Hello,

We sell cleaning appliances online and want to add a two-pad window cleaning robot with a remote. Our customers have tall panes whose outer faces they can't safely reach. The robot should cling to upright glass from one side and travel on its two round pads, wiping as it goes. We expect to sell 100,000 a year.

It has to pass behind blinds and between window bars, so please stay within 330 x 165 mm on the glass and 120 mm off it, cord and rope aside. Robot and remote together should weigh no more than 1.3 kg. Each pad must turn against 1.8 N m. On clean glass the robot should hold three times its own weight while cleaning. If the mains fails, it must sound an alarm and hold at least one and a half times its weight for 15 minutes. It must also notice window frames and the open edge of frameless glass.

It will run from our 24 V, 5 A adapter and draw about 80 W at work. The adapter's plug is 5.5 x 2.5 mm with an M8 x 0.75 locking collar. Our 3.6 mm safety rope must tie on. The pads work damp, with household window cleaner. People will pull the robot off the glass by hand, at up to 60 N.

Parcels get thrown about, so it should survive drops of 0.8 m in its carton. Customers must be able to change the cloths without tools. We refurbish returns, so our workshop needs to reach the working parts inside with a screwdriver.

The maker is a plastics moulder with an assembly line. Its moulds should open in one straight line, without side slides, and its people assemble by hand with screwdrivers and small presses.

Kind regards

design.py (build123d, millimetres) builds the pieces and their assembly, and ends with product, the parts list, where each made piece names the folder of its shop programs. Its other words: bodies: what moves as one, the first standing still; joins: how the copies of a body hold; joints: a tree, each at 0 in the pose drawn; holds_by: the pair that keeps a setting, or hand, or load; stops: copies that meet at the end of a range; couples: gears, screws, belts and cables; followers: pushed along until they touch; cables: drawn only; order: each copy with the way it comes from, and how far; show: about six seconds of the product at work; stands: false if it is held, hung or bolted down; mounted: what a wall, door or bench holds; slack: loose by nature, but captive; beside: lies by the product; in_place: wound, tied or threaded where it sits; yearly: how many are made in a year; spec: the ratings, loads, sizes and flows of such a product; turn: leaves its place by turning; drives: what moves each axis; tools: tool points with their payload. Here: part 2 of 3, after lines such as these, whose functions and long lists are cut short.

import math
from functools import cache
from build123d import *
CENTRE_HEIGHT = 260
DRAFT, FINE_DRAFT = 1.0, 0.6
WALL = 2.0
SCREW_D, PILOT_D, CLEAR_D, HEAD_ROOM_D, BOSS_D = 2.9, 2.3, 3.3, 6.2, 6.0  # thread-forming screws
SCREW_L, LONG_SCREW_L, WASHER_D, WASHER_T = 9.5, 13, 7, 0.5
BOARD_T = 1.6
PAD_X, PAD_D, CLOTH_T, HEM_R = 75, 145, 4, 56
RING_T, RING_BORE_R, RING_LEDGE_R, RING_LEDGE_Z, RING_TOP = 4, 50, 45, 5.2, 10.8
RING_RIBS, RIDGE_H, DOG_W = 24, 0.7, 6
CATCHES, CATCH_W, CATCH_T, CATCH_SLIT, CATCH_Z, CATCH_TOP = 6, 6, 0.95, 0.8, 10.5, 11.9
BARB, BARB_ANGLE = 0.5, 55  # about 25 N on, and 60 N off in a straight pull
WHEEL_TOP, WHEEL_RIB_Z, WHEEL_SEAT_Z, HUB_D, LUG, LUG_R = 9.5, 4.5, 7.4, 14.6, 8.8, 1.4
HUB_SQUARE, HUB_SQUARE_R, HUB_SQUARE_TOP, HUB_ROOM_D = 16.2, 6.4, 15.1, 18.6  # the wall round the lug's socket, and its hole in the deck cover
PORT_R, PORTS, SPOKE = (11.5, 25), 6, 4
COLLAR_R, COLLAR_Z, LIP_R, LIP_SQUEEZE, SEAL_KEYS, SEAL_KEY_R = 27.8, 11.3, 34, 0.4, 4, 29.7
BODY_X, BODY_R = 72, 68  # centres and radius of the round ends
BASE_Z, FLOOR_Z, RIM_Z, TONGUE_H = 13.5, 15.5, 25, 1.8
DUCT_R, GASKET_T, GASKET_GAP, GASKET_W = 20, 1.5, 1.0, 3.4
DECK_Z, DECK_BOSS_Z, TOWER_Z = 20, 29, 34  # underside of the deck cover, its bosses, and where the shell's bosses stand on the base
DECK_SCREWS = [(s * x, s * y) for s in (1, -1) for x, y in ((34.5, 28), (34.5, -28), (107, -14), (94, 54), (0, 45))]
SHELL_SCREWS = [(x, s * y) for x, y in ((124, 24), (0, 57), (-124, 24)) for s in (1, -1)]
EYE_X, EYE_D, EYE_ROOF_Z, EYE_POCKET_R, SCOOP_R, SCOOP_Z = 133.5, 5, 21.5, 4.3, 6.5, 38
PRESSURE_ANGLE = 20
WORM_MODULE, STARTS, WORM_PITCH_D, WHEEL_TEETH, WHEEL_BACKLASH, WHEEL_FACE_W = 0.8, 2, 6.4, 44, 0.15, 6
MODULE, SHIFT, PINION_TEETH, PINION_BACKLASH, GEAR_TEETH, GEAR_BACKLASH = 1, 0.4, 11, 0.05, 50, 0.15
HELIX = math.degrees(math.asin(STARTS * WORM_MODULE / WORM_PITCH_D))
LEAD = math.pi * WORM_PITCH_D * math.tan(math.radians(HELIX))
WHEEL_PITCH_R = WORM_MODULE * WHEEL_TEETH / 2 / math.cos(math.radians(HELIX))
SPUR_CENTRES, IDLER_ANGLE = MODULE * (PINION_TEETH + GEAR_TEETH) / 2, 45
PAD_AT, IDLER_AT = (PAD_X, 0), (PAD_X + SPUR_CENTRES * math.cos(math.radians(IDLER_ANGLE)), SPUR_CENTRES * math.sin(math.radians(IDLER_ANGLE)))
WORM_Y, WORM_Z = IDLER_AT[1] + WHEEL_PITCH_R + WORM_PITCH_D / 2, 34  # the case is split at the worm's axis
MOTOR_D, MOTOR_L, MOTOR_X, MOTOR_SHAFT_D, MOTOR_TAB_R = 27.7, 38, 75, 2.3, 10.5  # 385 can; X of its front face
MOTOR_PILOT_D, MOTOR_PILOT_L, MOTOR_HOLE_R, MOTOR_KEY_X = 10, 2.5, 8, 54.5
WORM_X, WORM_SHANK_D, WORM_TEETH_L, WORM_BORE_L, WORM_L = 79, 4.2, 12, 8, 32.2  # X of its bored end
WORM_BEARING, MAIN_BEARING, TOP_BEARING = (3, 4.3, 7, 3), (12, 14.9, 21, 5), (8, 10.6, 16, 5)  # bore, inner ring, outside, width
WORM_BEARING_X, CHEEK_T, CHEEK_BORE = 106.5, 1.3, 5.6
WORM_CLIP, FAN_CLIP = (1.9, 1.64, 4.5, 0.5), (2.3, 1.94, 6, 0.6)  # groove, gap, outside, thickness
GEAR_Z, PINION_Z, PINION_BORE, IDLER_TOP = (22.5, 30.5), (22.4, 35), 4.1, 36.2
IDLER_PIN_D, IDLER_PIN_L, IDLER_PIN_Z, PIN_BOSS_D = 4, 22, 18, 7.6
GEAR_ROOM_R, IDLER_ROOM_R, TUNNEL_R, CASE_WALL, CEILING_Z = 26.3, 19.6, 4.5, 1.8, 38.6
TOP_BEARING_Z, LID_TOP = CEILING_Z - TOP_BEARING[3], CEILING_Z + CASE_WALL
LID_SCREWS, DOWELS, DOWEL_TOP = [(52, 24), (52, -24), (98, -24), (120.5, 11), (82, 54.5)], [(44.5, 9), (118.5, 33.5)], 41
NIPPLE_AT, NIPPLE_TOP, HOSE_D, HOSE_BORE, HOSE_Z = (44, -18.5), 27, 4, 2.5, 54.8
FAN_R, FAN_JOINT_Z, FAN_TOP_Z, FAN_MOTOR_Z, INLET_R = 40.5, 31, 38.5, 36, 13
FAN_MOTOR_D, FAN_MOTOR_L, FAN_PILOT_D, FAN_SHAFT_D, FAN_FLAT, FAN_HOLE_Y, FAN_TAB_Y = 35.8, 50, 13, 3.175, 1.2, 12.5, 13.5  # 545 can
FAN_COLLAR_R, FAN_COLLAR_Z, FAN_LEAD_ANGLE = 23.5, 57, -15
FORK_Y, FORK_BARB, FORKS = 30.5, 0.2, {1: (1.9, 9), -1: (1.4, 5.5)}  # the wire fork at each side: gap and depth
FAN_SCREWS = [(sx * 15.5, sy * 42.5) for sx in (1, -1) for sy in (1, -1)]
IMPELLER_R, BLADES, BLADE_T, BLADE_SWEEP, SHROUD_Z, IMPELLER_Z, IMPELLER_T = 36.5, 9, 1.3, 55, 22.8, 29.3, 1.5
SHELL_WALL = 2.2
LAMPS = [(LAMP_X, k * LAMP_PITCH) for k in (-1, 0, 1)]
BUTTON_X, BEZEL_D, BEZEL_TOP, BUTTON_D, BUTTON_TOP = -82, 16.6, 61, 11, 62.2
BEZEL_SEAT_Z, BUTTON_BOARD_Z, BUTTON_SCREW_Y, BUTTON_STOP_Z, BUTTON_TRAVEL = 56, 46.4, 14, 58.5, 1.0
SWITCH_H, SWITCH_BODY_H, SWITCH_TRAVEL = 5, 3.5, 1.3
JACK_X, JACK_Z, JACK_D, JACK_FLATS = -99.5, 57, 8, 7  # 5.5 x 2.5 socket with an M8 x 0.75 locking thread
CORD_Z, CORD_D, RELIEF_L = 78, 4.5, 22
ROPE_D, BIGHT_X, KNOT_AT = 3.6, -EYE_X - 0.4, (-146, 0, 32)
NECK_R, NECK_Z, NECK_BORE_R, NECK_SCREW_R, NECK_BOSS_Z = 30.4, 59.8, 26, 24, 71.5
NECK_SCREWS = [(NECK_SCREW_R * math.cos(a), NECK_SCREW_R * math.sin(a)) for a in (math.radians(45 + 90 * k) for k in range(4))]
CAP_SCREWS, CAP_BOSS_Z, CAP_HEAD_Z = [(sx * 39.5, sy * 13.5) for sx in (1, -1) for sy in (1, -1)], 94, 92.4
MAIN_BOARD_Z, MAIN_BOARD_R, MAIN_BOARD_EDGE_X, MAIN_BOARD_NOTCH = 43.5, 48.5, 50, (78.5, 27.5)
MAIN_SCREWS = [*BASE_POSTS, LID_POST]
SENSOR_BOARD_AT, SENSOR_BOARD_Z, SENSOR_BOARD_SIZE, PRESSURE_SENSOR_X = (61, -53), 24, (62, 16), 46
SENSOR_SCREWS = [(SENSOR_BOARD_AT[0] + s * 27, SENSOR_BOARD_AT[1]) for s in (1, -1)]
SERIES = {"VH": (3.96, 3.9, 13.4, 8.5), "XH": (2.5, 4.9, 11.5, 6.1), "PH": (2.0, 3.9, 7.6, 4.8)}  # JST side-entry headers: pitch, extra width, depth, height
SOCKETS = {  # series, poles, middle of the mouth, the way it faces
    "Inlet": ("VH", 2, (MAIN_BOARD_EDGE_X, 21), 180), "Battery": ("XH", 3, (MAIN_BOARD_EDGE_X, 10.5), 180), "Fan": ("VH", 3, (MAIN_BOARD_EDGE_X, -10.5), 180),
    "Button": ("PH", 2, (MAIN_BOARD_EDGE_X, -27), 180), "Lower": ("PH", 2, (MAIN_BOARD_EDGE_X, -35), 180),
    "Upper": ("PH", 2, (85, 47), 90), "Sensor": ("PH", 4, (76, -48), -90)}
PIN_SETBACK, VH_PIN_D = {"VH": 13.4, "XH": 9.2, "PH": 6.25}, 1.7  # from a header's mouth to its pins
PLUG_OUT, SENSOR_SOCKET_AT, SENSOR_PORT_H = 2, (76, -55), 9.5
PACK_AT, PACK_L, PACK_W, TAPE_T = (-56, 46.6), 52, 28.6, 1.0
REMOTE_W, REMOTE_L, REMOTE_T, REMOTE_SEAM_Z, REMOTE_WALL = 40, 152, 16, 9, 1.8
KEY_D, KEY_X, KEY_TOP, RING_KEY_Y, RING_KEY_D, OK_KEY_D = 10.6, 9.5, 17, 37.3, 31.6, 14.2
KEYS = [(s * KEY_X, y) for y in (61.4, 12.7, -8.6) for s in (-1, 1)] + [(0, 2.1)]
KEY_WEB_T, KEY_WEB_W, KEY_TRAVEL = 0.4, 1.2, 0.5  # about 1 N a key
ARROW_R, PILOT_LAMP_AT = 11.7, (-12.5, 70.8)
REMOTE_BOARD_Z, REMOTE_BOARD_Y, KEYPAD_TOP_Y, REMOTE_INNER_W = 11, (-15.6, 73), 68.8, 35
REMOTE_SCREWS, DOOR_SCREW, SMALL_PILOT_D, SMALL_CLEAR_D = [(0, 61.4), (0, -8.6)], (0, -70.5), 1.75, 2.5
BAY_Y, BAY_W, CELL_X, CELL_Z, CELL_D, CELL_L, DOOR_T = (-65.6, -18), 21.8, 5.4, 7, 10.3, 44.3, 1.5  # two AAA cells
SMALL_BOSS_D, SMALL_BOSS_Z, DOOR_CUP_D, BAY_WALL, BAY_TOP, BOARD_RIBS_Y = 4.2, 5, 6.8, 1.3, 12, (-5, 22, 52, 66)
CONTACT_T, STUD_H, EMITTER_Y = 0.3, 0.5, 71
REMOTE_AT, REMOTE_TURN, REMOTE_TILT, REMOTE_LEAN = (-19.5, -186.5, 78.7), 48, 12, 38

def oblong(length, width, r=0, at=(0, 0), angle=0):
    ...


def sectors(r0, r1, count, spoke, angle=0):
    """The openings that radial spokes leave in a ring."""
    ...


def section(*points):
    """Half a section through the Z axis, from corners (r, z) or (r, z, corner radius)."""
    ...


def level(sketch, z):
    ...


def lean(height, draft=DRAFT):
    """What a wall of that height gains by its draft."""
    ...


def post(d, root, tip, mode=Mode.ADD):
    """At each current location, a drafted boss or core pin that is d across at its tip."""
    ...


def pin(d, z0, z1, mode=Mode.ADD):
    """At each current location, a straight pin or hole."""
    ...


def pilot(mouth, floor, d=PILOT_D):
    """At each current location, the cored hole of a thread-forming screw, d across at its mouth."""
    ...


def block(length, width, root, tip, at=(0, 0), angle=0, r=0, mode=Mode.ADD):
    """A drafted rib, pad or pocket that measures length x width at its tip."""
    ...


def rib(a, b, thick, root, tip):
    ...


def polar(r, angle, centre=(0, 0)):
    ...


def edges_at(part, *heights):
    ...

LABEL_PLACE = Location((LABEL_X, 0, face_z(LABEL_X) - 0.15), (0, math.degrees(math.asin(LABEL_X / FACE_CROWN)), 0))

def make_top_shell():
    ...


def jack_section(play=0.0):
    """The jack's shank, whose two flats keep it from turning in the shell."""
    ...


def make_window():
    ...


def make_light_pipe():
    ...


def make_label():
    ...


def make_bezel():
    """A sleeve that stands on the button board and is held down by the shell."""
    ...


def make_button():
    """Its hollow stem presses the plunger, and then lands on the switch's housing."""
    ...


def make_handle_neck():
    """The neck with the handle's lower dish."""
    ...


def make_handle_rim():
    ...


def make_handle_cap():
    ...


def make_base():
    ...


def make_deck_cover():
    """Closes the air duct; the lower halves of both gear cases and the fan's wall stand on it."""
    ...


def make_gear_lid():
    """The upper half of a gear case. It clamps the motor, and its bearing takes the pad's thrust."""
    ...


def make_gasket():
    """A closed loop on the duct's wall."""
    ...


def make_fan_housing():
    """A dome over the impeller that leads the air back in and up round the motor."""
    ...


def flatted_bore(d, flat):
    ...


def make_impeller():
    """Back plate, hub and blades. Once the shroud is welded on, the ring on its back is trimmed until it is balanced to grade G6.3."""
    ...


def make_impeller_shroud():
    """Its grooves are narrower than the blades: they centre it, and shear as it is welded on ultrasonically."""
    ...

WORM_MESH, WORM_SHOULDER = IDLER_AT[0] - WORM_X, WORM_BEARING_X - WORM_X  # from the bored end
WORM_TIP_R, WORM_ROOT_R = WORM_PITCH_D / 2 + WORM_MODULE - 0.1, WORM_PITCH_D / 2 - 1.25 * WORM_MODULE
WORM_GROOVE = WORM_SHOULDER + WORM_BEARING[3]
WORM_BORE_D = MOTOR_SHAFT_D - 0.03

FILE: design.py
def make_worm():
    """Right-handed, two starts."""
    shank, journal, start, end = WORM_SHANK_D / 2, WORM_BEARING[0] / 2, WORM_MESH - WORM_TEETH_L / 2, WORM_MESH + WORM_TEETH_L / 2
    slope, depth, pitch = math.tan(math.radians(PRESSURE_ANGLE)), WORM_TIP_R - shank, LEAD / STARTS
    first, neck, neck_end = WORM_MESH - 3.5 * pitch, WORM_CLIP[0] / 2, WORM_GROOVE + WORM_CLIP[3] + 0.05
    half = lambda r: pitch / 4 + (r - WORM_PITCH_D / 2) * slope
    with BuildPart() as turn:
        groove = section(*[(r, first + s * half(r)) for r, s in ((WORM_ROOT_R, -1), (WORM_TIP_R + 0.2, -1), (WORM_TIP_R + 0.2, 1), (WORM_ROOT_R, 1))])
        sweep(groove, Edge.make_helix(LEAD, LEAD, WORM_PITCH_D / 2, (0, 0, first)), is_frenet=True)
    with BuildPart() as part:
        revolve(section((0, WORM_BORE_L + 0.7), (WORM_BORE_D / 2, WORM_BORE_L), (WORM_BORE_D / 2, 0.2), (WORM_BORE_D / 2 + 0.2, 0), (shank - 0.2, 0), (shank, 0.2), (shank, start), (WORM_TIP_R, start + depth),
                        (WORM_TIP_R, end - depth), (shank, end), (shank, WORM_SHOULDER), (journal, WORM_SHOULDER), (journal, WORM_GROOVE), (neck, WORM_GROOVE), (neck, neck_end),
                        (journal, neck_end), (journal, WORM_L - 0.3), (journal - 0.3, WORM_L), (0, WORM_L)), Axis.Z)
        for k in range(3):
            with Locations((0, 0, k * LEAD)):
                with PolarLocations(0, STARTS):
                    add(turn.part, mode=Mode.SUBTRACT)
    return part.part


def gear_outline(module, teeth, backlash, shift=0, helix=0):
    """Involute teeth with round roots, and a gap on the X axis."""
    normal, stretch = math.radians(PRESSURE_ANGLE), 1 / math.cos(math.radians(helix))
    alpha, pitch = math.atan(stretch * math.tan(normal)), stretch * module * teeth / 2
    base, root, tip = pitch * math.cos(alpha), pitch + (shift - 1.25) * module, pitch + (shift + 1) * module
    foot, space = root + 0.2 * module, stretch * module * (math.pi / 2 - 2 * shift * math.tan(normal)) + backlash
    involute = lambda a: math.tan(a) - a
    gap = lambda r: math.degrees(space / 2 / pitch + involute(math.acos(min(base / r, 1))) - involute(alpha))
    with BuildSketch() as sketch:
        edges = []
        for k in range(teeth):
            a, b = 360 / teeth * k, 360 / teeth * (k + 1)
            up, down = [polar(r, a + gap(r)) for r in (foot, (foot + tip) / 2, tip)], [polar(r, b - gap(r)) for r in (tip, (foot + tip) / 2, foot)]
            arcs = (up, (up[-1], polar(tip, (a + b) / 2), down[0]), down, (down[-1], polar(root, b), polar(foot, b + gap(foot))))
            edges += [Edge.make_three_point_arc(*points) for points in arcs]
        make_face(edges)
    return sketch.sketch


PINION_TIP_R, PINION_CHAMFER = MODULE * (PINION_TEETH / 2 + 1 + SHIFT), 0.5


def make_pinion():
    """Turns on the idler pin; its upper end is the spline that the worm wheel is pressed on."""
    (low, high), bore, corner = PINION_Z, PINION_BORE / 2, PINION_TIP_R - PINION_CHAMFER
    with BuildPart() as part:
        extrude(level(gear_outline(MODULE, PINION_TEETH, PINION_BACKLASH, SHIFT), low), amount=high - low)
        revolve(section((bore + 0.3, low), (corner, low), (corner + 1, low + 1), (corner + 1, high - 1), (corner, high), (bore + 0.3, high), (bore, high - 0.3), (bore, low + 0.3)), Axis.Z, mode=Mode.INTERSECT)
    return part.part


def make_worm_wheel(toothed=True):
    low, high, rim, hub, tip = WORM_Z - WHEEL_FACE_W / 2, WORM_Z + WHEEL_FACE_W / 2, WHEEL_PITCH_R - 3.2, PINION_TIP_R + 1.7, WHEEL_PITCH_R + WORM_MODULE
    twist = math.degrees(math.tan(math.radians(HELIX)) / WHEEL_PITCH_R)
    with BuildSketch() as spline:
        add(gear_outline(MODULE, PINION_TEETH, PINION_BACKLASH + 0.02, SHIFT - 0.02), rotation=IDLER_ANGLE)  # 0.04 tight on the pinion
        Circle(MODULE * PINION_TEETH / 2 - 0.2)
    with BuildPart() as part:
        if toothed:
            outline = gear_outline(WORM_MODULE, WHEEL_TEETH, WHEEL_BACKLASH, helix=HELIX)
            loft([level(outline, z).rotate(Axis.Z, twist * (z - WORM_Z)) for z in (low, WORM_Z, high)])
        else:
            post(2 * tip - 0.1, WORM_Z, low)
            post(2 * tip - 0.1, WORM_Z, high)
        revolve(section((0, high), (0, IDLER_TOP), (hub - 0.1, IDLER_TOP, 0.8), (hub, WORM_Z + 1, 0.4), (rim, WORM_Z + 1, 0.8), (rim + 0.05, high)), Axis.Z, mode=Mode.SUBTRACT)
        revolve(section((hub - 0.05, low), (hub, WORM_Z - 1, 0.8), (rim, WORM_Z - 1, 0.8), (rim + 0.05, low)), Axis.Z, mode=Mode.SUBTRACT)
        extrude(level(spline.sketch, low), amount=PINION_Z[1] - low, mode=Mode.SUBTRACT)
        pin(PINION_BORE + 0.2, low, IDLER_TOP, Mode.SUBTRACT)
    return part.part


SPINDLE_TOP, SPINDLE_BORE = CEILING_Z - 0.2, 4.6


def make_spindle():
    """Output gear and shaft, with the wheel's square lug; the wheel's screw clamps the lower bearing against its shoulder."""
    tip, main, top, shoulder = WHEEL_SEAT_Z + WALL + 0.3, MAIN_BEARING[0] / 2 - 0.01, TOP_BEARING[0] / 2 - 0.01, FLOOR_Z + MAIN_BEARING[3]
    (low, high), rim, lower_hub, upper_hub = GEAR_Z, MODULE * GEAR_TEETH / 2 - 4.4, main + 0.9, top + 1.1
    under, over = (low + high) / 2 - 1.2, (low + high) / 2 + 1.2
    with BuildPart() as part:
        extrude(level(gear_outline(MODULE, GEAR_TEETH, GEAR_BACKLASH, -SHIFT), low).rotate(Axis.Z, IDLER_ANGLE), amount=high - low)
        post(2 * rim, high, over, Mode.SUBTRACT)
        post(2 * rim, low, under, Mode.SUBTRACT)
        revolve(section((0, FLOOR_Z + 0.3), (main - 0.3, FLOOR_Z + 0.3), (main, FLOOR_Z + 0.7), (main, shoulder), (lower_hub, shoulder), (lower_hub + 0.08, under), (upper_hub + 0.1, over), (upper_hub, TOP_BEARING_Z),
                        (top, TOP_BEARING_Z), (top, SPINDLE_TOP - 0.4), (top - 0.3, SPINDLE_TOP), (0, SPINDLE_TOP)), Axis.Z)
        fillet(edges_at(part, under, over), 0.8)
        loft([level(oblong(LUG + d, LUG + d, LUG_R), z) for d, z in ((-0.8, tip), (-0.1, tip + 0.5), (0, FLOOR_Z + 0.3))], ruled=True)
        pilot(SPINDLE_TOP, FLOOR_Z + 2.6, SPINDLE_BORE + 0.4)
        pilot(tip, FLOOR_Z + 3)
    return part.part


def make_air_seal():
    """A lip ring between base and wheel, keyed to the base."""
    bore, tip = COLLAR_R - 0.6, WHEEL_TOP - LIP_SQUEEZE
    with BuildPart() as part:
        revolve(section((bore, BASE_Z), (bore + 2.8, BASE_Z), (bore + 2.9, COLLAR_Z + 0.7, 0.5), (LIP_R + 0.2, tip + 0.9), (LIP_R + 0.2, tip), (LIP_R - 0.3, tip), (bore + 2.1, COLLAR_Z), (bore, COLLAR_Z)), Axis.Z)
        for k in range(SEAL_KEYS):
            block(1.6, 3.3, BASE_Z, COLLAR_Z + 1, polar(SEAL_KEY_R, 360 / SEAL_KEYS * k), 360 / SEAL_KEYS * k, mode=Mode.SUBTRACT)
    return part.part


def make_wheel():
    """Its foot seats all round on the ring's ledge, inboard of the catches."""
    r, under, ledge, hub, well = RING_BORE_R - 0.12, WHEEL_TOP - WALL, RING_LEDGE_Z, HUB_D / 2, WASHER_D / 2 + 0.3
    foot, rib_end = RING_LEDGE_R - 0.6, RING_LEDGE_R - 0.5
    with BuildPart() as part:
        revolve(section((well + 0.1, WHEEL_RIB_Z), (well + 1.7, WHEEL_RIB_Z), (well + 1.8, under), (foot - 0.05, under), (foot, ledge), (foot + 2.1, ledge), (foot + 2.15, under), (r - 0.5, under), (r, under + 0.5),
                        (r, CATCH_Z), (r - 1.4, CATCH_Z), (r - 1.45, WHEEL_TOP), (hub + 0.1, WHEEL_TOP), (hub, FLOOR_Z), (CLEAR_D / 2, FLOOR_Z), (CLEAR_D / 2, WHEEL_SEAT_Z), (well, WHEEL_SEAT_Z)), Axis.Z)
        block(HUB_SQUARE, HUB_SQUARE, WHEEL_TOP, HUB_SQUARE_TOP, r=HUB_SQUARE_R)
        fillet(edges_at(part, WHEEL_TOP).filter_by(lambda e: hub < math.hypot((e @ 0).X, (e @ 0).Y) < PORT_R[0]), 0.8)
        loft([level(oblong(LUG + d, LUG + d, LUG_R - 0.1), z) for d, z in ((0.05, WHEEL_SEAT_Z + WALL), (0.15, FLOOR_Z - 0.5), (0.9, FLOOR_Z))], ruled=True, mode=Mode.SUBTRACT)
        extrude(level(sectors(*PORT_R, PORTS, SPOKE + 2.4), under), amount=WALL, mode=Mode.SUBTRACT)
        for k in range(PORTS):  # a rib on each spoke, two under it, and one between the spokes
            angle = 360 / PORTS * k
            rib(polar(hub - 0.5, angle), polar(PORT_R[1] - 0.5, angle), 1.8, under + 0.5, WHEEL_TOP + 3)
            for side in (1, -1):
                start = polar(side * SPOKE / 2, angle + 90)
                rib(polar(well, angle, start), polar(rib_end, angle, start), 1.6, under + 0.5, WHEEL_RIB_Z)
            rib(polar(PORT_R[1] + 2, angle + 180 / PORTS), polar(rib_end, angle + 180 / PORTS), 1.3, under + 0.5, WHEEL_RIB_Z)
        for k in range(CATCHES):  # dogs that drive the ring
            add(arc_of([(r - 1, under), (r + 1.7, under), (r + 1.7, WHEEL_TOP), (r - 1, WHEEL_TOP)], DOG_W, 360 / CATCHES * k))
    return part.part


def arc_of(points, width, angle, draft=0):
    """A short arc of a section between two flat sides, which are drafted above the ring's ledge."""
    rows = ((width, CLOTH_T - 1), (width, RING_LEDGE_Z), (width - 2 * lean(CATCH_TOP + 1 - RING_LEDGE_Z, draft), CATCH_TOP + 1))
    with BuildPart() as part:
        revolve(section(*points).rotate(Axis.Z, angle - 10), Axis.Z, 20)
        loft([level(oblong(16, w, 0, polar(RING_BORE_R, angle), angle), z) for w, z in rows], ruled=True, mode=Mode.INTERSECT)
    return part.part


CATCH_ANGLES, BARB_Z = [360 / CATCHES * (k + 0.5) for k in range(CATCHES)], CATCH_Z - 0.08 + BARB / math.tan(math.radians(BARB_ANGLE))


def make_cleaning_ring():
    """Carries the cloth on an unbroken land. It is turned until the wheel's dogs drop in, and its fingers click over the wheel's rim."""
    low, ledge, web, high, outside, bore = CLOTH_T, RING_LEDGE_Z, CLOTH_T + WALL, CLOTH_T + RING_T, PAD_D / 2 - CLOTH_T, RING_BORE_R
    back, gap = bore + CATCH_T, CATCH_W + 2 * CATCH_SLIT
    room = [(bore - 1, ledge), (bore + 2, ledge), (bore + 2.1, CATCH_TOP), (bore - 1, CATCH_TOP)]
    finger = [(bore + 0.1, ledge), (back + 0.4, ledge), (back + 0.1, ledge + 0.3), (back, CATCH_TOP), (bore + 0.05, CATCH_TOP),
              (bore - BARB, BARB_Z + 0.15), (bore - BARB, BARB_Z), (bore, CATCH_Z - 0.08)]
    with BuildPart() as part:
        revolve(section((RING_LEDGE_R, low), (outside, low, 1.95), (outside, high, 1.95), (outside - 2.4, high), (outside - 2.6, web), (bore + 1.8, web), (bore + 1.65, RING_TOP), (bore + 0.55, RING_TOP),
                        (bore + 0.2, RING_TOP - 0.6), (bore + 0.1, ledge), (RING_LEDGE_R, ledge)), Axis.Z)
        for angle in (360 / RING_RIBS * (k + 0.5) for k in range(RING_RIBS)):
            rib(polar(bore + 1, angle), polar(outside - 2.2, angle), 1.2, web - 0.5, high)
            rib(polar(bore + 4, angle), polar(outside - 4.5, angle), 0.8, low + 0.5, low - RIDGE_H)  # bites into the cloth to drive it
        add([arc_of(room, gap, angle, -DRAFT) for angle in CATCH_ANGLES], mode=Mode.SUBTRACT)
        add([arc_of(finger, CATCH_W, angle, DRAFT) for angle in CATCH_ANGLES])
        for angle in CATCH_ANGLES:  # gaps for the wheel's dogs
            block(4, DOG_W + 0.6, CATCH_TOP, WHEEL_TOP - WALL - 0.3, polar(bore + 1, angle - 180 / CATCHES), angle - 180 / CATCHES, mode=Mode.SUBTRACT)
    return part.part


def make_cloth():
    r, high, inner = PAD_D / 2, 2 * CLOTH_T + RING_T, PAD_D / 2 - CLOTH_T
    with BuildPart() as part:
        revolve(section((0, 0), (r, 0, 5.95), (r, high, 5.95), (HEM_R, high), (HEM_R, high - CLOTH_T, 3.95), (inner, high - CLOTH_T, 1.95), (inner, CLOTH_T, 1.95), (0, CLOTH_T)), Axis.Z)
    return part.part


def make_battery_tape():
    with BuildPart() as part:
        extrude(oblong(PACK_L - 8, PACK_W - 10, 2), amount=TAPE_T)
    return part.part


def main_board_outline():
    with BuildSketch() as sketch:
        with Locations((PAD_X, 0)):
            Circle(MAIN_BOARD_R)
        Rectangle(2 * MAIN_BOARD_EDGE_X, 200, mode=Mode.SUBTRACT)
        with Locations(MAIN_BOARD_NOTCH):
            Rectangle(MAIN_BOARD_R, MAIN_BOARD_R, align=(Align.MAX, Align.MIN), mode=Mode.SUBTRACT)
        fillet(sketch.vertices().filter_by(lambda v: v.X < MAIN_BOARD_NOTCH[0] + 1), 1.5)
        with Locations(*MAIN_SCREWS):
            Circle(1.6, mode=Mode.SUBTRACT)
    return sketch.sketch


def sensor_board_outline():
    with BuildSketch() as sketch:
        with Locations(SENSOR_BOARD_AT):
            RectangleRounded(*SENSOR_BOARD_SIZE, 1.5)
        with Locations(*SENSOR_SCREWS):
            Circle(1.6, mode=Mode.SUBTRACT)
    return sketch.sketch


def button_board_outline():
    with BuildSketch() as sketch:
        RectangleRounded(BEZEL_D + 0.4, 2 * BUTTON_SCREW_Y + 8, 1.5)
        with Locations((0, BUTTON_SCREW_Y), (0, -BUTTON_SCREW_Y)):
            Circle(1.6, mode=Mode.SUBTRACT)
    return sketch.sketch


def remote_board_outline():
    with BuildSketch() as sketch:
        with Locations((0, sum(REMOTE_BOARD_Y) / 2)):
            RectangleRounded(REMOTE_INNER_W, REMOTE_BOARD_Y[1] - REMOTE_BOARD_Y[0], 1.5)
        with Locations(*REMOTE_SCREWS):
            Circle(SMALL_BOSS_D / 2 + 0.3, mode=Mode.SUBTRACT)
    return sketch.sketch


def socket_pins(name):
    series, poles, mouth, facing = SOCKETS[name]
    return [polar((k - (poles - 1) / 2) * SERIES[series][0], facing + 90, polar(-PIN_SETBACK[series], facing, mouth)) for k in range(poles)]


def make_main_board():
    with BuildPart() as part:
        extrude(main_board_outline(), amount=BOARD_T)
        with Locations(*socket_pins("Inlet"), *socket_pins("Fan")):
            pin(VH_PIN_D, 0, BOARD_T, Mode.SUBTRACT)
    return part.part


def make_sensor_board():
    with BuildPart() as part:
        extrude(sensor_board_outline(), amount=BOARD_T)
    return part.part


def make_button_board():
    with BuildPart() as part:
        extrude(button_board_outline(), amount=BOARD_T)
    return part.part


def make_remote_board():
    with BuildPart() as part:
        extrude(remote_board_outline(), amount=BOARD_T)
    return part.part


def remote_outline(inset, z):
    return level(oblong(REMOTE_W - 2 * inset, REMOTE_L - 2 * inset, max(1.6 - inset / 2, 0.6)), z)


KEYPAD_Z, REMOTE_CEILING, BAY_MIDDLE, BAY_L = REMOTE_BOARD_Z + BOARD_T, REMOTE_T - REMOTE_WALL, sum(BAY_Y) / 2, BAY_Y[1] - BAY_Y[0]
CONTACT_SPOTS = KEYS + [(0, RING_KEY_Y)] + [polar(ARROW_R, 90 * k, (0, RING_KEY_Y)) for k in range(4)]


def emitter_hole():
    with Locations((0, REMOTE_L / 2, REMOTE_SEAM_Z)):
        Cylinder(1.7, 6, rotation=(90, 0, 0), mode=Mode.SUBTRACT)

def make_remote_front():
    with BuildPart() as part:
        loft([remote_outline(0, REMOTE_SEAM_Z), remote_outline(0.15, REMOTE_T)], ruled=True)
        fillet(edges_at(part, REMOTE_T), 1.2)
        loft([remote_outline(REMOTE_WALL + 0.2, REMOTE_SEAM_Z), remote_outline(REMOTE_WALL + 0.3, REMOTE_CEILING)], ruled=True, mode=Mode.SUBTRACT)
        loft([remote_outline(0.95, REMOTE_SEAM_Z), remote_outline(1, REMOTE_SEAM_Z + 1.3)], ruled=True, mode=Mode.SUBTRACT)
        with Locations(*REMOTE_SCREWS, DOOR_SCREW):
            post(SMALL_BOSS_D, REMOTE_CEILING, SMALL_BOSS_Z)
            pilot(SMALL_BOSS_Z, REMOTE_CEILING, SMALL_PILOT_D)
        for side in (1, -1):  # ribs behind the cells
            block(BAY_W - 1, 1.1, REMOTE_CEILING, CELL_Z + CELL_D / 2 + 0.2, (0, BAY_MIDDLE + side * 12))
        with BuildSketch(Plane.XY.offset(REMOTE_CEILING)):
            with Locations(*KEYS):
                Circle(KEY_D / 2 + 0.3)
            with Locations((0, RING_KEY_Y)):
                Circle(RING_KEY_D / 2 + 0.3)
            with Locations(PILOT_LAMP_AT):
                Circle(0.8)
        extrude(amount=REMOTE_WALL, mode=Mode.SUBTRACT)
        emitter_hole()
    return part.part


def make_remote_back():
    seat, root = SMALL_BOSS_Z - 1.6, REMOTE_WALL - 0.3
    with BuildPart() as part:
        loft([remote_outline(inset, z) for inset, z in ((1.5, 0), (0.12, 2.5), (0, REMOTE_SEAM_Z))], ruled=True)
        loft([remote_outline(1.1, REMOTE_SEAM_Z), remote_outline(1.13, REMOTE_SEAM_Z + 1.1)], ruled=True)
        loft([remote_outline(inset, z) for inset, z in ((2.6, REMOTE_WALL), (2.2, 3), (2.05, REMOTE_SEAM_Z + 1.1))], ruled=True, mode=Mode.SUBTRACT)
        # cell bay with the door's recess
        block(BAY_W + 6.4, BAY_L + 10.4, root, DOOR_T + 1.6, (0, BAY_MIDDLE - 3.7))
        block(BAY_W + 2 * BAY_WALL, BAY_L + 2 * BAY_WALL, root, BAY_TOP, (0, BAY_MIDDLE))
        with Locations(DOOR_SCREW):
            post(DOOR_CUP_D + 3, root, SMALL_BOSS_Z)
            post(DOOR_CUP_D + 0.5, 0, seat, Mode.SUBTRACT)
        block(BAY_W, BAY_L, BAY_TOP, DOOR_T, (0, BAY_MIDDLE), mode=Mode.SUBTRACT)
        extrude(oblong(BAY_W + 2.6, BAY_L + 12, 0, (0, BAY_MIDDLE - 5.9)), amount=DOOR_T, mode=Mode.SUBTRACT)
        block(3.4, 5, BAY_TOP, REMOTE_WALL, (0, BAY_Y[1] + 1), mode=Mode.SUBTRACT)
        # towers of the screws, and the ribs that carry the board
        with Locations(*REMOTE_SCREWS):
            post(7.6, root, SMALL_BOSS_Z)
            post(4.7, 0, seat, Mode.SUBTRACT)
        with Locations(*REMOTE_SCREWS, DOOR_SCREW):
            pin(SMALL_CLEAR_D, 0, SMALL_BOSS_Z, Mode.SUBTRACT)
        for side in (1, -1):
            for y in BOARD_RIBS_Y:
                block(4.4, 1.1, root, REMOTE_BOARD_Z, (side * (REMOTE_W / 2 - 4.4), y))
                block(3, 1.1, root, REMOTE_SEAM_Z, (side * (REMOTE_W / 2 - 2.8), y))
        emitter_hole()
        block(3.4, 6, REMOTE_SEAM_Z + 2, REMOTE_SEAM_Z, (0, REMOTE_L / 2), mode=Mode.SUBTRACT)
    return part.part


def make_battery_door():
    """Hooks in at its upper end and is screwed at the lower."""
    seat, end = SMALL_BOSS_Z - 1.6, -REMOTE_L / 2 + 1.5
    with BuildPart() as part:
        extrude(oblong(BAY_W + 2.2, BAY_Y[1] - 0.2 - end, 0.8, (0, (BAY_Y[1] - 0.2 + end) / 2)), amount=DOOR_T)
        with BuildSketch(Plane.YZ):
            with BuildLine():
                y, hook = BAY_Y[1] - 0.2, REMOTE_WALL + 0.15
                Polyline((y - 1.8, DOOR_T), (y, DOOR_T), (y, hook), (y + 1.8, hook), (y + 1.8, hook + 1), (y - 1.5, hook + 1), close=True)
            make_face()
        extrude(amount=1.45, both=True)
        with Locations(DOOR_SCREW):
            post(DOOR_CUP_D, DOOR_T, seat)
            post(4.6, 0, seat - 1.2, Mode.SUBTRACT)
            pin(SMALL_CLEAR_D, 0, seat, Mode.SUBTRACT)
    return part.part


def make_keypad():
    """Keys on thin skirts, each with a carbon contact under it."""
    hollow = REMOTE_CEILING - KEY_WEB_T
    with BuildPart() as part:
        extrude(level(oblong(REMOTE_INNER_W, KEYPAD_TOP_Y - REMOTE_BOARD_Y[0], 1.5, (0, (KEYPAD_TOP_Y + REMOTE_BOARD_Y[0]) / 2)), KEYPAD_Z), amount=REMOTE_CEILING - KEYPAD_Z)
        with Locations(*KEYS):
            post(KEY_D, REMOTE_CEILING, KEY_TOP)
        with Locations((0, RING_KEY_Y)):
            post(RING_KEY_D, REMOTE_CEILING, KEY_TOP)
            post(OK_KEY_D + 2, KEY_TOP, REMOTE_CEILING, Mode.SUBTRACT)
            post(OK_KEY_D, REMOTE_CEILING, KEY_TOP)
        fillet(edges_at(part, KEY_TOP), 0.5)
        with Locations(*KEYS):
            pin(KEY_D + 2 * KEY_WEB_W, KEYPAD_Z, hollow, Mode.SUBTRACT)
        with Locations((0, RING_KEY_Y)):
            pin(RING_KEY_D + 2 * KEY_WEB_W, KEYPAD_Z, hollow, Mode.SUBTRACT)
        with Locations(*CONTACT_SPOTS):
            pin(4, KEYPAD_Z + KEY_TRAVEL, hollow)
        with Locations(*REMOTE_SCREWS):
            pin(SMALL_BOSS_D + 0.5, KEYPAD_Z, REMOTE_CEILING, Mode.SUBTRACT)
    return part.part


# Bought parts


def pan_screw(d, length, head_d, head_h, tip_d, tip_l):
    with BuildPart() as part:
        revolve(section((0, -length), (tip_d / 2, -length), (d / 2, tip_l - length), (d / 2, 0), (head_d / 2, 0), (head_d / 2, head_h, 0.55 * head_h), (0, head_h)), Axis.Z)
        for angle in (0, 90):
            loft([level(oblong(0.2 * d, 0.2 * d, 0, angle=angle), 0.3 * head_h), level(oblong(d, 0.25 * d, 0, angle=angle), head_h)], ruled=True, mode=Mode.SUBTRACT)
    return part.part


def make_screw():
    return pan_screw(SCREW_D, SCREW_L, 5.5, 2.4, 0.6, 2.3)


def make_long_screw():
    return pan_screw(SCREW_D, LONG_SCREW_L, 5.5, 2.4, 0.6, 2.3)


def make_remote_screw():
    return pan_screw(2.2, SCREW_L, 4.2, 1.8, 0.4, 1.75)


def make_motor_screw():
    return pan_screw(3, 5, 5.6, 2.4, 2.3, 0.35)


def make_washer():
    with BuildPart() as part:
        pin(WASHER_D, 0, WASHER_T)
        pin(3.2, 0, WASHER_T, Mode.SUBTRACT)
    return part.part


def inner_ring(bore, inner, outside, width):
    with BuildPart() as part:
        revolve(section((bore / 2, 0), (inner / 2, 0), (inner / 2, width), (bore / 2, width)), Axis.Z)
    return part.part


def outer_ring(bore, inner, outside, width):
    r = outside / 2
    with BuildPart() as part:
        revolve(section((inner / 2 + 0.2, 0), (r - 0.3, 0), (r, 0.3), (r, width - 0.3), (r - 0.3, width), (inner / 2 + 0.2, width)), Axis.Z)
    return part.part


def make_main_bearing_inner():
    return inner_ring(*MAIN_BEARING)


def make_main_bearing_outer():
    """With its two rubber seals, whose lips run on the inner ring."""
    lip, width = MAIN_BEARING[1] / 2 + 0.02, MAIN_BEARING[3]
    with BuildPart() as part:
        add(outer_ring(*MAIN_BEARING))
        for z in (0.2, width - 0.8):
            revolve(section((lip, z), (lip + 1, z), (lip + 1, z + 0.6), (lip, z + 0.6)), Axis.Z)
    return part.part


def make_top_bearing_inner():
    return inner_ring(*TOP_BEARING)


def make_top_bearing_outer():
    return outer_ring(*TOP_BEARING)


def make_worm_bearing_inner():
    return inner_ring(*WORM_BEARING)


def make_worm_bearing_outer():
    return outer_ring(*WORM_BEARING)


def e_clip(groove, gap, outside, thickness):
    with BuildPart() as part:
        with BuildSketch():
            Circle(outside / 2)
            Circle(groove / 2, mode=Mode.SUBTRACT)
            Rectangle(outside, gap, align=(Align.MIN, Align.CENTER), mode=Mode.SUBTRACT)
        extrude(amount=thickness)
    return part.part


def make_clip():
    return e_clip(*WORM_CLIP)


def make_fan_clip():
    return e_clip(*FAN_CLIP)


def make_idler_pin():
    r = IDLER_PIN_D / 2
    with BuildPart() as part:
        revolve(section((0, 0), (r - 0.4, 0), (r, 0.4), (r, IDLER_PIN_L - 0.4), (r - 0.4, IDLER_PIN_L), (0, IDLER_PIN_L)), Axis.Z)
    return part.part


def motor_can(d, length, pilot_d, pilot_l, shaft_d, tab_r):
    """A brushed motor's can with end bell, brush windows and tabs; its face is at z = 0."""
    r, bore = d / 2, shaft_d / 2 + 0.03
    with BuildPart() as part:
        revolve(section((bore, pilot_l), (pilot_d / 2, pilot_l, 0.6), (pilot_d / 2, 0), (r, 0, 1.2), (r, -length, 1), (pilot_d / 2, -length), (pilot_d / 2, -length - 2.5, 0.8), (bore, -length - 2.5),
                        (bore, 3 - length), (0.7 * r, 3 - length), (0.7 * r, -6), (0.55 * r, -5.5), (0.55 * r, -2), (bore, -2)), Axis.Z)
        extrude(level(sectors(0.48 * r, 0.62 * r, 4, 3, 0), -length), amount=1.5, mode=Mode.SUBTRACT)
        with Locations((tab_r, 0, -length - 1.75), (-tab_r, 0, -length - 1.75)):
            Box(0.5, 2.8, 3.5)
    return part.part


def armature(d, length):
    """The wound stack and the commutator in a can of that size."""
    r = 0.35 * d - 0.4
    return section((0, -2.1), (2.5, -2.1), (2.5, -3), (0.75 * r, -3, 2), (0.75 * r, -6.5), (r, -6.5), (r, 12 - length), (r - 1, 12 - length), (r - 1, 9 - length, 2), (0.15 * d, 9 - length), (0.15 * d, 3.1 - length), (0, 3.1 - length))


def make_drive_motor():
    with BuildPart() as part:
        add(motor_can(MOTOR_D, MOTOR_L, MOTOR_PILOT_D, MOTOR_PILOT_L, MOTOR_SHAFT_D, MOTOR_TAB_R))
        with Locations((MOTOR_HOLE_R, 0), (-MOTOR_HOLE_R, 0)):
            pin(2.5, -1.8, 0, Mode.SUBTRACT)
        with Locations((0, MOTOR_D / 2, MOTOR_KEY_X - MOTOR_X)):
            Box(2.8, 3.2, 3.8, mode=Mode.SUBTRACT)
    return part.part


def make_drive_rotor():
    r, end = MOTOR_SHAFT_D / 2, WORM_X - MOTOR_X + WORM_BORE_L - 0.5
    with BuildPart() as part:
        revolve(section((0, -MOTOR_L - 3), (r, -MOTOR_L - 3), (r, end - 0.3), (r - 0.3, end), (0, end)), Axis.Z)
        revolve(armature(MOTOR_D, MOTOR_L), Axis.Z)
    return part.part


def make_fan_motor():
    with BuildPart() as part:
        add(motor_can(FAN_MOTOR_D, FAN_MOTOR_L, FAN_PILOT_D, 4, FAN_SHAFT_D, FAN_TAB_Y))
        with Locations((FAN_HOLE_Y, 0), (-FAN_HOLE_Y, 0)):
            pin(3, -5, 0, Mode.SUBTRACT)
    return part.part


def make_fan_rotor():
    """The armature; its shaft has a flat for the impeller, and a groove for the clip that keeps it on."""
    groove, groove_w = FAN_MOTOR_Z - SHROUD_Z, FAN_CLIP[3] + 0.05
    with BuildPart() as part:
        pin(FAN_SHAFT_D, -FAN_MOTOR_L - 3.5, FAN_MOTOR_Z - IMPELLER_Z - IMPELLER_T + 0.6)
        extrude(flatted_bore(FAN_SHAFT_D, FAN_FLAT), amount=groove)
        pin(FAN_CLIP[0], groove, groove + groove_w)
        extrude(level(flatted_bore(FAN_SHAFT_D, FAN_FLAT), groove + groove_w), amount=1.2)
        revolve(armature(FAN_MOTOR_D, FAN_MOTOR_L), Axis.Z)
    return part.part


def make_battery():
    with BuildPart() as part:
        extrude(Plane.YZ * oblong(PACK_W, PACK_W, 7.2), amount=PACK_L / 2, both=True)
        fillet(part.faces().filter_by(Axis.X).edges(), 1.5)
    return part.part


def socket(series, poles):
    """A side-entry JST header with its plug; the mouth is at the origin and faces +X."""
    pitch, extra, depth, height = SERIES[series]
    width = (poles - 1) * pitch + extra
    with BuildPart() as part:
        Box(min(depth, 7), width, height, align=(Align.MAX, Align.CENTER, Align.MIN))
        with Locations((0, 0, 0.8)):
            Box(PLUG_OUT, width - 0.9, height - 1.4, align=(Align.MIN, Align.CENTER, Align.MIN))
        with Locations((0, width / 2 - 0.35), (0, 0.35 - width / 2)):
            Box(depth, 0.7, height / 2, align=(Align.MAX, Align.CENTER, Align.MIN))
        with Locations((0, 0, height - 0.6)):
            Box(PLUG_OUT, poles * pitch - 2.4, 0.6, align=(Align.MIN, Align.CENTER, Align.MIN))
    return part.part


def make_inlet_plug():
    return socket("VH", 2)


def make_battery_plug():
    return socket("XH", 3)


def make_fan_plug():
    return socket("VH", 3)


def make_small_plug():
    return socket("PH", 2)


def make_sensor_plug():
    return socket("PH", 4)


def make_upright_plug():
    """A top-entry JST PH header of four poles with its plug."""
    with BuildPart() as part:
        Box(9.9, 4.5, 6, align=(Align.CENTER, Align.CENTER, Align.MIN))
        Box(9, 3.4, 8, align=(Align.CENTER, Align.CENTER, Align.MIN))
    return part.part


def make_pressure_sensor():
    with BuildPart() as part:
        Box(7, 7, 3.5, align=(Align.CENTER, Align.CENTER, Align.MIN))
        pin(3, 3.5, SENSOR_PORT_H)
        pin(1.2, 3.5, SENSOR_PORT_H, Mode.SUBTRACT)
    return part.part


def make_hose():
    """From the duct's nipple to the pressure sensor."""
    port = (PRESSURE_SENSOR_X, SENSOR_BOARD_AT[1])
    with BuildPart() as part:
        with BuildLine() as line:
            FilletPolyline((*NIPPLE_AT, NIPPLE_TOP - 4), (*NIPPLE_AT, HOSE_Z), (*port, HOSE_Z), (*port, SENSOR_BOARD_Z + BOARD_T + SENSOR_PORT_H - 5), radius=3 * HOSE_D)
        with BuildSketch(Plane(line.wire() @ 0, z_dir=line.wire() % 0)):
            Circle(HOSE_D / 2)
            Circle(HOSE_BORE / 2, mode=Mode.SUBTRACT)
        sweep(path=line.wire())
    return part.part


def make_switch():
    with BuildPart() as part:
        Box(6, 6, SWITCH_BODY_H, align=(Align.CENTER, Align.CENTER, Align.MIN))
        pin(3.6, 1, SWITCH_BODY_H, Mode.SUBTRACT)
    return part.part


def make_switch_plunger():
    with BuildPart() as part:
        pin(3.5, 1 + SWITCH_TRAVEL, SWITCH_H)
    return part.part


def make_jack():
    """Flange at z = 0, threaded at both sides of it."""
    with BuildPart() as part:
        extrude(jack_section(), amount=-8)
        pin(6.6, -12, -8)
        pin(JACK_D + 3, 0, 1)
        pin(JACK_D, 1, 5)
        revolve(section((1.25, -5), (2.8, -5), (2.8, 5), (0, 5), (0, 3), (1.25, 3)), Axis.Z, mode=Mode.SUBTRACT)
        with Locations((2.2, 0, -13.75), (-2.2, 0, -13.75)):
            Box(0.4, 2, 3.5)
    return part.part


def make_jack_nut():
    with BuildPart() as part:
        with BuildSketch():
            RegularPolygon(6.5, 6, major_radius=False, rotation=30)
            Circle(JACK_D / 2, mode=Mode.SUBTRACT)
        extrude(amount=4)
    return part.part


def make_plug_collar():
    """The knurled nut that locks the plug on the jack."""
    with BuildPart() as part:
        revolve(section((JACK_D / 2, 1), (5.4, 1), (5.8, 1.4), (5.8, 6.6), (5.4, 7), (2.85, 7), (2.85, 6), (JACK_D / 2, 6)), Axis.Z)
        with PolarLocations(5.85, 30):
            with Locations((0, 0, 4)):
                Box(0.55, 0.55, 4.6, rotation=(0, 0, 45), mode=Mode.SUBTRACT)
    return part.part


def make_plug():
    """Right-angle 5.5 x 2.5 plug with a ribbed strain relief along -X."""
    elbow, r = CORD_Z - JACK_Z, 5.5
    ribs = [p for k in range(5) for z, size in [(9.5 + 2.5 * k, 4.2 - 0.2 * k)] for p in ((size, z), (size - 0.5, z + 0.3), (size - 0.5, z + 0.8), (size - 0.1, z + 1.1))]
    with BuildPart() as part:
        revolve(section((1.3, -4), (2.75, -4), (2.75, 5), (3.7, 5), (3.7, 5.9), (2.75, 5.9), (2.75, 7.1), (r - 0.4, 7.1), (r, 10), (r, elbow + 5, 3.2), (0, elbow + 5), (0, 4), (1.3, 4)), Axis.Z)
        with Locations(Location((0, 0, elbow), (0, -90, 0))):
            add(revolve(section((0, 0), (4.8, 0), *ribs, (3.2, RELIEF_L), (0, RELIEF_L)), Axis.Z, mode=Mode.PRIVATE))
    return part.part


def make_safety_rope():
    r, low, high = ROPE_D / 2, EYE_ROOF_Z - ROPE_D / 2 - 0.2, SCOOP_Z + ROPE_D / 2 + 0.2
    inner, outer, (x, _, z) = BIGHT_X, -(BODY_X + BODY_R + r + 0.4), KNOT_AT
    with BuildPart() as part:
        with BuildLine(Plane.XZ) as bight:
            FilletPolyline((inner, low), (inner, high), (outer, high), (outer, low), radius=r + 0.3, close=True)
        with BuildSketch(Plane(bight.wire() @ 0, z_dir=bight.wire() % 0)):
            Circle(r)
        sweep(path=bight.wire())
        for dx, major, tilt in ((2, 3.7, 0), (-1, 3.3, -14), (-3.8, 2.4, 10)):
            with Locations((x + dx, 0, z)):
                Torus(major, r, rotation=(0, 90 + tilt, 0))
        with Locations((x - 1, 0, z)):
            Cylinder(2.6, 9, rotation=(0, 90, 0))
        with BuildSketch(Plane((-CENTRE_HEIGHT, 0, z), z_dir=(1, 0, 0))):
            Circle(r)
        extrude(amount=CENTRE_HEIGHT + x)
        with BuildLine() as tail:
            ThreePointArc((x - 2, 1.8, z + 0.6), (x - 22, 8, z + 4), (x - 48, 11, z + 6))
        with BuildSketch(Plane(tail.wire() @ 0, z_dir=tail.wire() % 0)):
            Circle(r - 0.05)
        sweep(path=tail.wire())
        with BuildSketch(Plane(tail.wire() @ 1, z_dir=tail.wire() % 1)):
            Circle(r - 0.5)
        extrude(amount=3)
    return part.part


def make_cell():
    r = CELL_D / 2
    with BuildPart() as part:
        revolve(section((0, 0), (r - 0.4, 0), (r, 0.5), (r, CELL_L - 1.7), (r - 0.4, CELL_L - 1.2), (1.85, CELL_L - 1.2), (1.85, CELL_L), (0, CELL_L)), Axis.Z)
    return part.part


def cell_contact(width, pips):
    """A clip over the end wall of the bay, whose inner face is at y = 0; pips: x and height of its stud or spring."""
    t, wall = CONTACT_T, BAY_WALL
    with BuildPart() as part:
        with BuildSketch(Plane.YZ):
            with BuildLine():
                Polyline((0, 3.4), (t, 3.4), (t, BAY_TOP + t), (-wall - t, BAY_TOP + t), (-wall - t, 7), (-wall, 7), (-wall, BAY_TOP), (0, BAY_TOP), close=True)
            make_face()
        extrude(amount=width / 2, both=True)
        for x, height in pips:
            with Locations((x, t + height / 2, CELL_Z)):
                Cone(2.8 if height > 1 else 2, 1.5, height, rotation=(-90, 0, 0))
    return part.part


CELL_SPRING_H = BAY_L - 2 * CONTACT_T - STUD_H - CELL_L


def make_plus_contact():
    return cell_contact(7, [(0, STUD_H)])


def make_minus_contact():
    return cell_contact(7, [(0, CELL_SPRING_H)])


def make_bridge_contact():
    return cell_contact(2 * CELL_X + 7, [(CELL_X, STUD_H), (-CELL_X, CELL_SPRING_H)])


def make_emitter():
    """A 3 mm infrared diode along Y, its legs bent up to the board."""
    with BuildPart() as part:
        revolve(section((0, 0), (1.9, 0), (1.9, 1), (1.5, 1), (1.5, 5.2, 1.4), (0, 5.2)).rotate(Axis.X, -90), Axis.Y)
        for x in (1.27, -1.27):
            with Locations((x, 0.2, 0)):
                Box(0.5, 3.45, 0.5, align=(Align.CENTER, Align.MAX, Align.CENTER))
            with Locations((x, -3, 0)):
                Box(0.5, 0.5, REMOTE_BOARD_Z - REMOTE_SEAM_Z, align=(Align.CENTER, Align.CENTER, Align.MIN))
    return part.part


ON_GLASS = Location(Plane((0, 0, CENTRE_HEIGHT), x_dir=(0, 0, 1), z_dir=(0, -1, 0)))
IN_HAND = Pos(*REMOTE_AT) * Rot(0, 0, REMOTE_TURN) * Rot(90 - REMOTE_TILT, 0, 0) * Rot(0, 0, -REMOTE_LEAN)
ENDS = [ON_GLASS, ON_GLASS * Rot(0, 0, 180)]  # the upper drive, the lower drive
PADS = [end * Pos(PAD_X, 0, 0) for end in ENDS]
IDLERS = [end * Pos(*IDLER_AT, 0) for end in ENDS]
WORMS = [end * Location(Plane((0, WORM_Y, WORM_Z), x_dir=(0, 1, 0), z_dir=(1, 0, 0))) for end in ENDS]
FLIP = Rot(180, 0, 0)
FAN_MOTOR = ON_GLASS * Pos(0, 0, FAN_MOTOR_Z) * Rot(0, 0, 90) * FLIP
MAIN_TOP, SENSOR_TOP, BUTTON_BOARD_TOP = MAIN_BOARD_Z + BOARD_T, SENSOR_BOARD_Z + BOARD_T, BUTTON_BOARD_Z + BOARD_T
PACK_Z = FLOOR_Z + TAPE_T + PACK_W / 2
BUTTON_PADS, REMOTE_PADS = [(6, -9.4), (6, -13)], [(-12.5, -2), (12.5, -2)]  # where the leads are soldered to those boards


def at(x, y, z):
    return ON_GLASS * Pos(x, y, z)


def on_main_board(name):
    _, _, mouth, facing = SOCKETS[name]
    return at(*mouth, MAIN_TOP) * Rot(0, 0, facing)


def spot(x, y, z, frame=ON_GLASS):
    return [round(v, 3) for v in (frame * Pos(x, y, z)).position]


def way(x, y, z, frame=ON_GLASS):
    return [round(v, 4) for v in (frame * Pos(x, y, z)).position - frame.position]


def pole(name, k, out=0):
    """Where wire k leaves a plug of the main board, or a point so much further out."""
    series, poles, mouth, facing = SOCKETS[name]
    pitch, _, _, height = SERIES[series]
    return (*polar((k - (poles - 1) / 2) * pitch, facing + 90, polar(PLUG_OUT + out, facing, mouth)), MAIN_TOP + height / 2)


def lead(finish, d, *corners, body="body", frame=ON_GLASS):
    """A wire along straight runs, each corner bent to 3.4 diameters."""
    points = [Vector(*c) for c in corners]
    runs = [(b - a).normalized() for a, b in zip(points, points[1:])]
    through = [(points[0], runs[0])]
    for corner, before, after in zip(points[1:], runs, runs[1:]):
        reach = 3.4 * d * math.tan(math.radians(before.get_angle(after)) / 2)
        if (corner - before * reach - through[-1][0]).dot(before) > 0.5:
            through.append((corner - before * reach, before))
        through.append((corner + after * reach, after))
    if (points[-1] - through[-1][0]).dot(runs[-1]) < 0.5:
        through.pop()
    through.append((points[-1], runs[-1]))
    return {"d": d, "finish": finish, "through": [[body, spot(*p, frame), way(*t, frame)] for p, t in through]}


def through_fork(side, z):
    """The straight run of a wire through the fork of that side."""
    return [(x, side * FORK_Y, FAN_TOP_Z + z) for x in (12, -12)]


def slack(x, z, turn_y, end_y):
    """A service loop over the lower gear case, by which the shell is held 100 mm clear while its two plugs go in."""
    return [(x, -turn_y, z), (x, turn_y, z), (x - 14, turn_y, z), (x - 14, end_y, z)]


def harness():
    red, black, white, yellow = "red plastic", "black plastic", "white plastic", "yellow plastic"
    tab_x, tab_top, fan_tab_z, lug_z, pack_end = MOTOR_X - MOTOR_L - 1.9, WORM_Z + 1.4, FAN_MOTOR_Z + FAN_MOTOR_L + 2.3, JACK_Z - 13.8, PACK_AT[0] + PACK_L / 2
    wires = []
    for k, colour in enumerate((red, black)):
        s = 1 - 2 * k
        lug_x, z = JACK_X + s * 2.2, 6.1 + 1.9 * k
        wires.append(lead(colour, 1.8, pole("Inlet", k), pole("Inlet", k, 6), *through_fork(1, z), *slack(-36, FAN_TOP_Z + z + 1, -22, 22), (lug_x, 22, FAN_TOP_Z + z + 1), (lug_x, 7, lug_z), (lug_x, 1, lug_z)))
        angle = FAN_LEAD_ANGLE + s * 2.7
        wires.append(lead(colour, 1.8, pole("Fan", 2 * k), pole("Fan", 2 * k, 4), (*polar(36, FAN_LEAD_ANGLE + s * 1.6), 52), (*polar(20.8, angle), 52), (*polar(20.8, angle), fan_tab_z), (1.4, s * FAN_TAB_Y, fan_tab_z)))
        (pad_x, pad_y), z = BUTTON_PADS[k], 52 + 1.2 * k
        wires.append(lead(white, 1.1, pole("Button", k), pole("Button", k, 10), *through_fork(-1, 4.7 - 1.2 * (1 - k)), *slack(-42, z, 22, pad_y), (BUTTON_X + pad_x, pad_y, z), (BUTTON_X + pad_x, pad_y, BUTTON_BOARD_TOP)))
        tab_y, z = WORM_Y - s * MOTOR_TAB_R, 0.8 + 1.4 * k
        wires.append(lead(colour, 1.3, pole("Lower", k), pole("Lower", k, 10), (30, -FORK_Y - 3 - 1.5 * k, FAN_TOP_Z + z), *through_fork(-1, z), (-tab_x, -tab_y, FAN_TOP_Z + z + 1), (-tab_x, -tab_y, tab_top)))
        x, _, z = pole("Upper", k)
        y = WORM_Y + MOTOR_TAB_R + 2 - 2 * k
        wires.append(lead(colour, 1.3, pole("Upper", k), (x, y, z), *([(tab_x, y, z)] if k else [(tab_x - 5, y, z), (tab_x - 5, y - 12, z), (tab_x, tab_y, z)]), (tab_x, tab_y, tab_top)))
    for k, colour in enumerate((red, yellow, black)):
        z = 0.9 + 1.7 * k
        wires.append(lead(colour, 1.6, pole("Battery", k), pole("Battery", k, 5), (30, 19 - k, FAN_TOP_Z + z), *through_fork(1, z), (pack_end + 8, PACK_AT[1], FAN_TOP_Z + z), (pack_end, PACK_AT[1], FAN_TOP_Z + z)))
    for k in range(4):
        x, _, z = pole("Sensor", k)
        wires.append(lead(white, 1.1, pole("Sensor", k), (x, SENSOR_SOCKET_AT[1], z), (x, SENSOR_SOCKET_AT[1], SENSOR_TOP + 8)))
    for colour, (x, y) in zip((red, black), REMOTE_PADS):
        start = (math.copysign(CELL_X, x), BAY_Y[1] + BAY_WALL + CONTACT_T, 7.6)
        wires.append(lead(colour, 0.9, start, (start[0], start[1] + 2, 7.6), (x, y, 7.6), (x, y, REMOTE_BOARD_Z), body="lower pad", frame=IN_HAND))
    return wires


if __name__ == "__main__":
    screw, small_plug, cell, light_pipe = make_screw(), make_small_plug(), make_cell(), make_light_pipe()
    long_screw, remote_screw, motor_screw = make_long_screw(), make_remote_screw(), make_motor_screw()
    copies = lambda places, piece: [place * piece for place in places]
    up = lambda places, z: [place * Pos(0, 0, z) for place in places]
    assembly = Compound(children=[
        ON_GLASS * make_base(),  # Base-1
        *copies(up(PADS, FLOOR_Z), make_main_bearing_outer()),  # Main bearing outer
        *copies(up(PADS, FLOOR_Z), make_main_bearing_inner()),  # Main bearing inner
        *copies(PADS, make_spindle()),  # Spindle
        *copies(up(PADS, TOP_BEARING_Z), make_top_bearing_outer()),  # Top bearing outer
        *copies(up(PADS, TOP_BEARING_Z), make_top_bearing_inner()),  # Top bearing inner
        *copies(up(IDLERS, IDLER_PIN_Z), make_idler_pin()),  # Idler pin
        *copies([idler * Rot(0, 0, IDLER_ANGLE) for idler in IDLERS], make_pinion()),  # Pinion
        *copies(IDLERS, make_worm_wheel()),  # Worm wheel
        *copies(up(WORMS, MOTOR_X), make_drive_motor()),  # Drive motor
        *copies(up(WORMS, MOTOR_X), make_drive_rotor()),  # Drive rotor
        *copies(up(WORMS, WORM_X), make_worm()),  # Worm
        *copies(up(WORMS, WORM_BEARING_X), make_worm_bearing_outer()),  # Worm bearing outer
        *copies(up(WORMS, WORM_BEARING_X), make_worm_bearing_inner()),  # Worm bearing inner
        *copies(up(WORMS, WORM_X + WORM_GROOVE), make_clip()),  # Clip
        *copies(ENDS, make_gear_lid()),  # Gear lid
        *[end * Pos(x, y, WORM_Z + WALL) * screw for end in ENDS for x, y in LID_SCREWS],  # Lid screw
        at(0, 0, DECK_Z - GASKET_GAP) * make_gasket(),  # Gasket-1
        ON_GLASS * make_deck_cover(),  # Deck cover-1
        *[at(x, y, DECK_Z - WALL) * FLIP * screw for x, y in DECK_SCREWS],  # Deck screw
        ON_GLASS * make_fan_housing(),  # Fan housing-1
        FAN_MOTOR * make_fan_motor(),  # Fan motor-1
        FAN_MOTOR * Rot(0, 0, 90) * make_fan_rotor(),  # Fan rotor-1
        *[at(0, y, FAN_MOTOR_Z - WALL) * FLIP * motor_screw for y in (FAN_HOLE_Y, -FAN_HOLE_Y)],  # Motor screw
        ON_GLASS * make_impeller(),  # Impeller-1
        ON_GLASS * make_impeller_shroud(),  # Impeller shroud-1
        at(0, 0, SHROUD_Z - FAN_CLIP[3]) * make_fan_clip(),  # Fan clip-1
        *[at(x, y, FAN_JOINT_Z + WALL) * long_screw for x, y in FAN_SCREWS],  # Fan screw
        at(0, 0, MAIN_BOARD_Z) * make_main_board(),  # Main board-1
        on_main_board("Inlet") * make_inlet_plug(),  # Inlet plug-1
        on_main_board("Battery") * make_battery_plug(),  # Battery plug-1
        on_main_board("Fan") * make_fan_plug(),  # Fan plug-1
        *[on_main_board(name) * small_plug for name in ("Upper", "Lower", "Button")],  # Small plug
        on_main_board("Sensor") * make_sensor_plug(),  # Sensor plug-1
        at(0, 0, SENSOR_BOARD_Z) * make_sensor_board(),  # Sensor board-1
        at(*SENSOR_SOCKET_AT, SENSOR_TOP) * make_upright_plug(),  # Upright plug-1
        at(PRESSURE_SENSOR_X, SENSOR_BOARD_AT[1], SENSOR_TOP) * make_pressure_sensor(),  # Pressure sensor-1
        *[at(x, y, z) * screw for places, z in ((MAIN_SCREWS, MAIN_TOP), (SENSOR_SCREWS, SENSOR_TOP)) for x, y in places],  # Board screw
        ON_GLASS * make_hose(),  # Hose-1
        at(*PACK_AT, FLOOR_Z) * make_battery_tape(),  # Battery tape-1
        at(*PACK_AT, PACK_Z) * make_battery(),  # Battery-1
        ON_GLASS * make_top_shell(),  # Top shell-1
        *[at(x, y, 0) * light_pipe for x, y in LAMPS],  # Light pipe
        ON_GLASS * make_window(),  # Window-1
        ON_GLASS * LABEL_PLACE * make_label(),  # Label-1
        at(BUTTON_X, 0, 0) * make_bezel(),  # Bezel-1
        at(BUTTON_X, 0, 0) * make_button(),  # Button-1
        at(BUTTON_X, 0, BUTTON_BOARD_Z) * make_button_board(),  # Button board-1
        at(BUTTON_X, 0, BUTTON_BOARD_TOP) * make_switch(),  # Switch-1
        at(BUTTON_X, 0, BUTTON_BOARD_TOP) * make_switch_plunger(),  # Switch plunger-1
        *[at(BUTTON_X, y, BUTTON_BOARD_Z) * FLIP * screw for y in (BUTTON_SCREW_Y, -BUTTON_SCREW_Y)],  # Button screw

        at(JACK_X, 0, JACK_Z) * make_jack(),  # Jack-1
        at(JACK_X, 0, JACK_Z - 2.6) * FLIP * make_jack_nut(),  # Jack nut-1
        ON_GLASS * make_handle_neck(),  # Handle neck-1
        ON_GLASS * make_handle_rim(),  # Handle rim-1
        ON_GLASS * make_handle_cap(),  # Handle cap-1
        *[at(x, y, CAP_HEAD_Z) * FLIP * screw for x, y in CAP_SCREWS],  # Cap screw
        *[at(x, y, NECK_Z - SHELL_WALL) * FLIP * long_screw for x, y in NECK_SCREWS],  # Neck screw
        *[at(x, y, TOWER_Z - WALL) * FLIP * long_screw for x, y in SHELL_SCREWS],  # Shell screw
        *copies(PADS, make_air_seal()),  # Air seal
        *copies(PADS, make_wheel()),  # Wheel
        *copies(up(PADS, WHEEL_SEAT_Z - WASHER_T), make_washer()),  # Washer
        *[place * FLIP * long_screw for place in up(PADS, WHEEL_SEAT_Z - WASHER_T)],  # Wheel screw
        *copies(PADS, make_cleaning_ring()),  # Cleaning ring
        *copies(PADS, make_cloth()),  # Cloth
        at(JACK_X, 0, JACK_Z) * make_plug(),  # Plug-1
        at(JACK_X, 0, JACK_Z) * make_plug_collar(),  # Plug collar-1
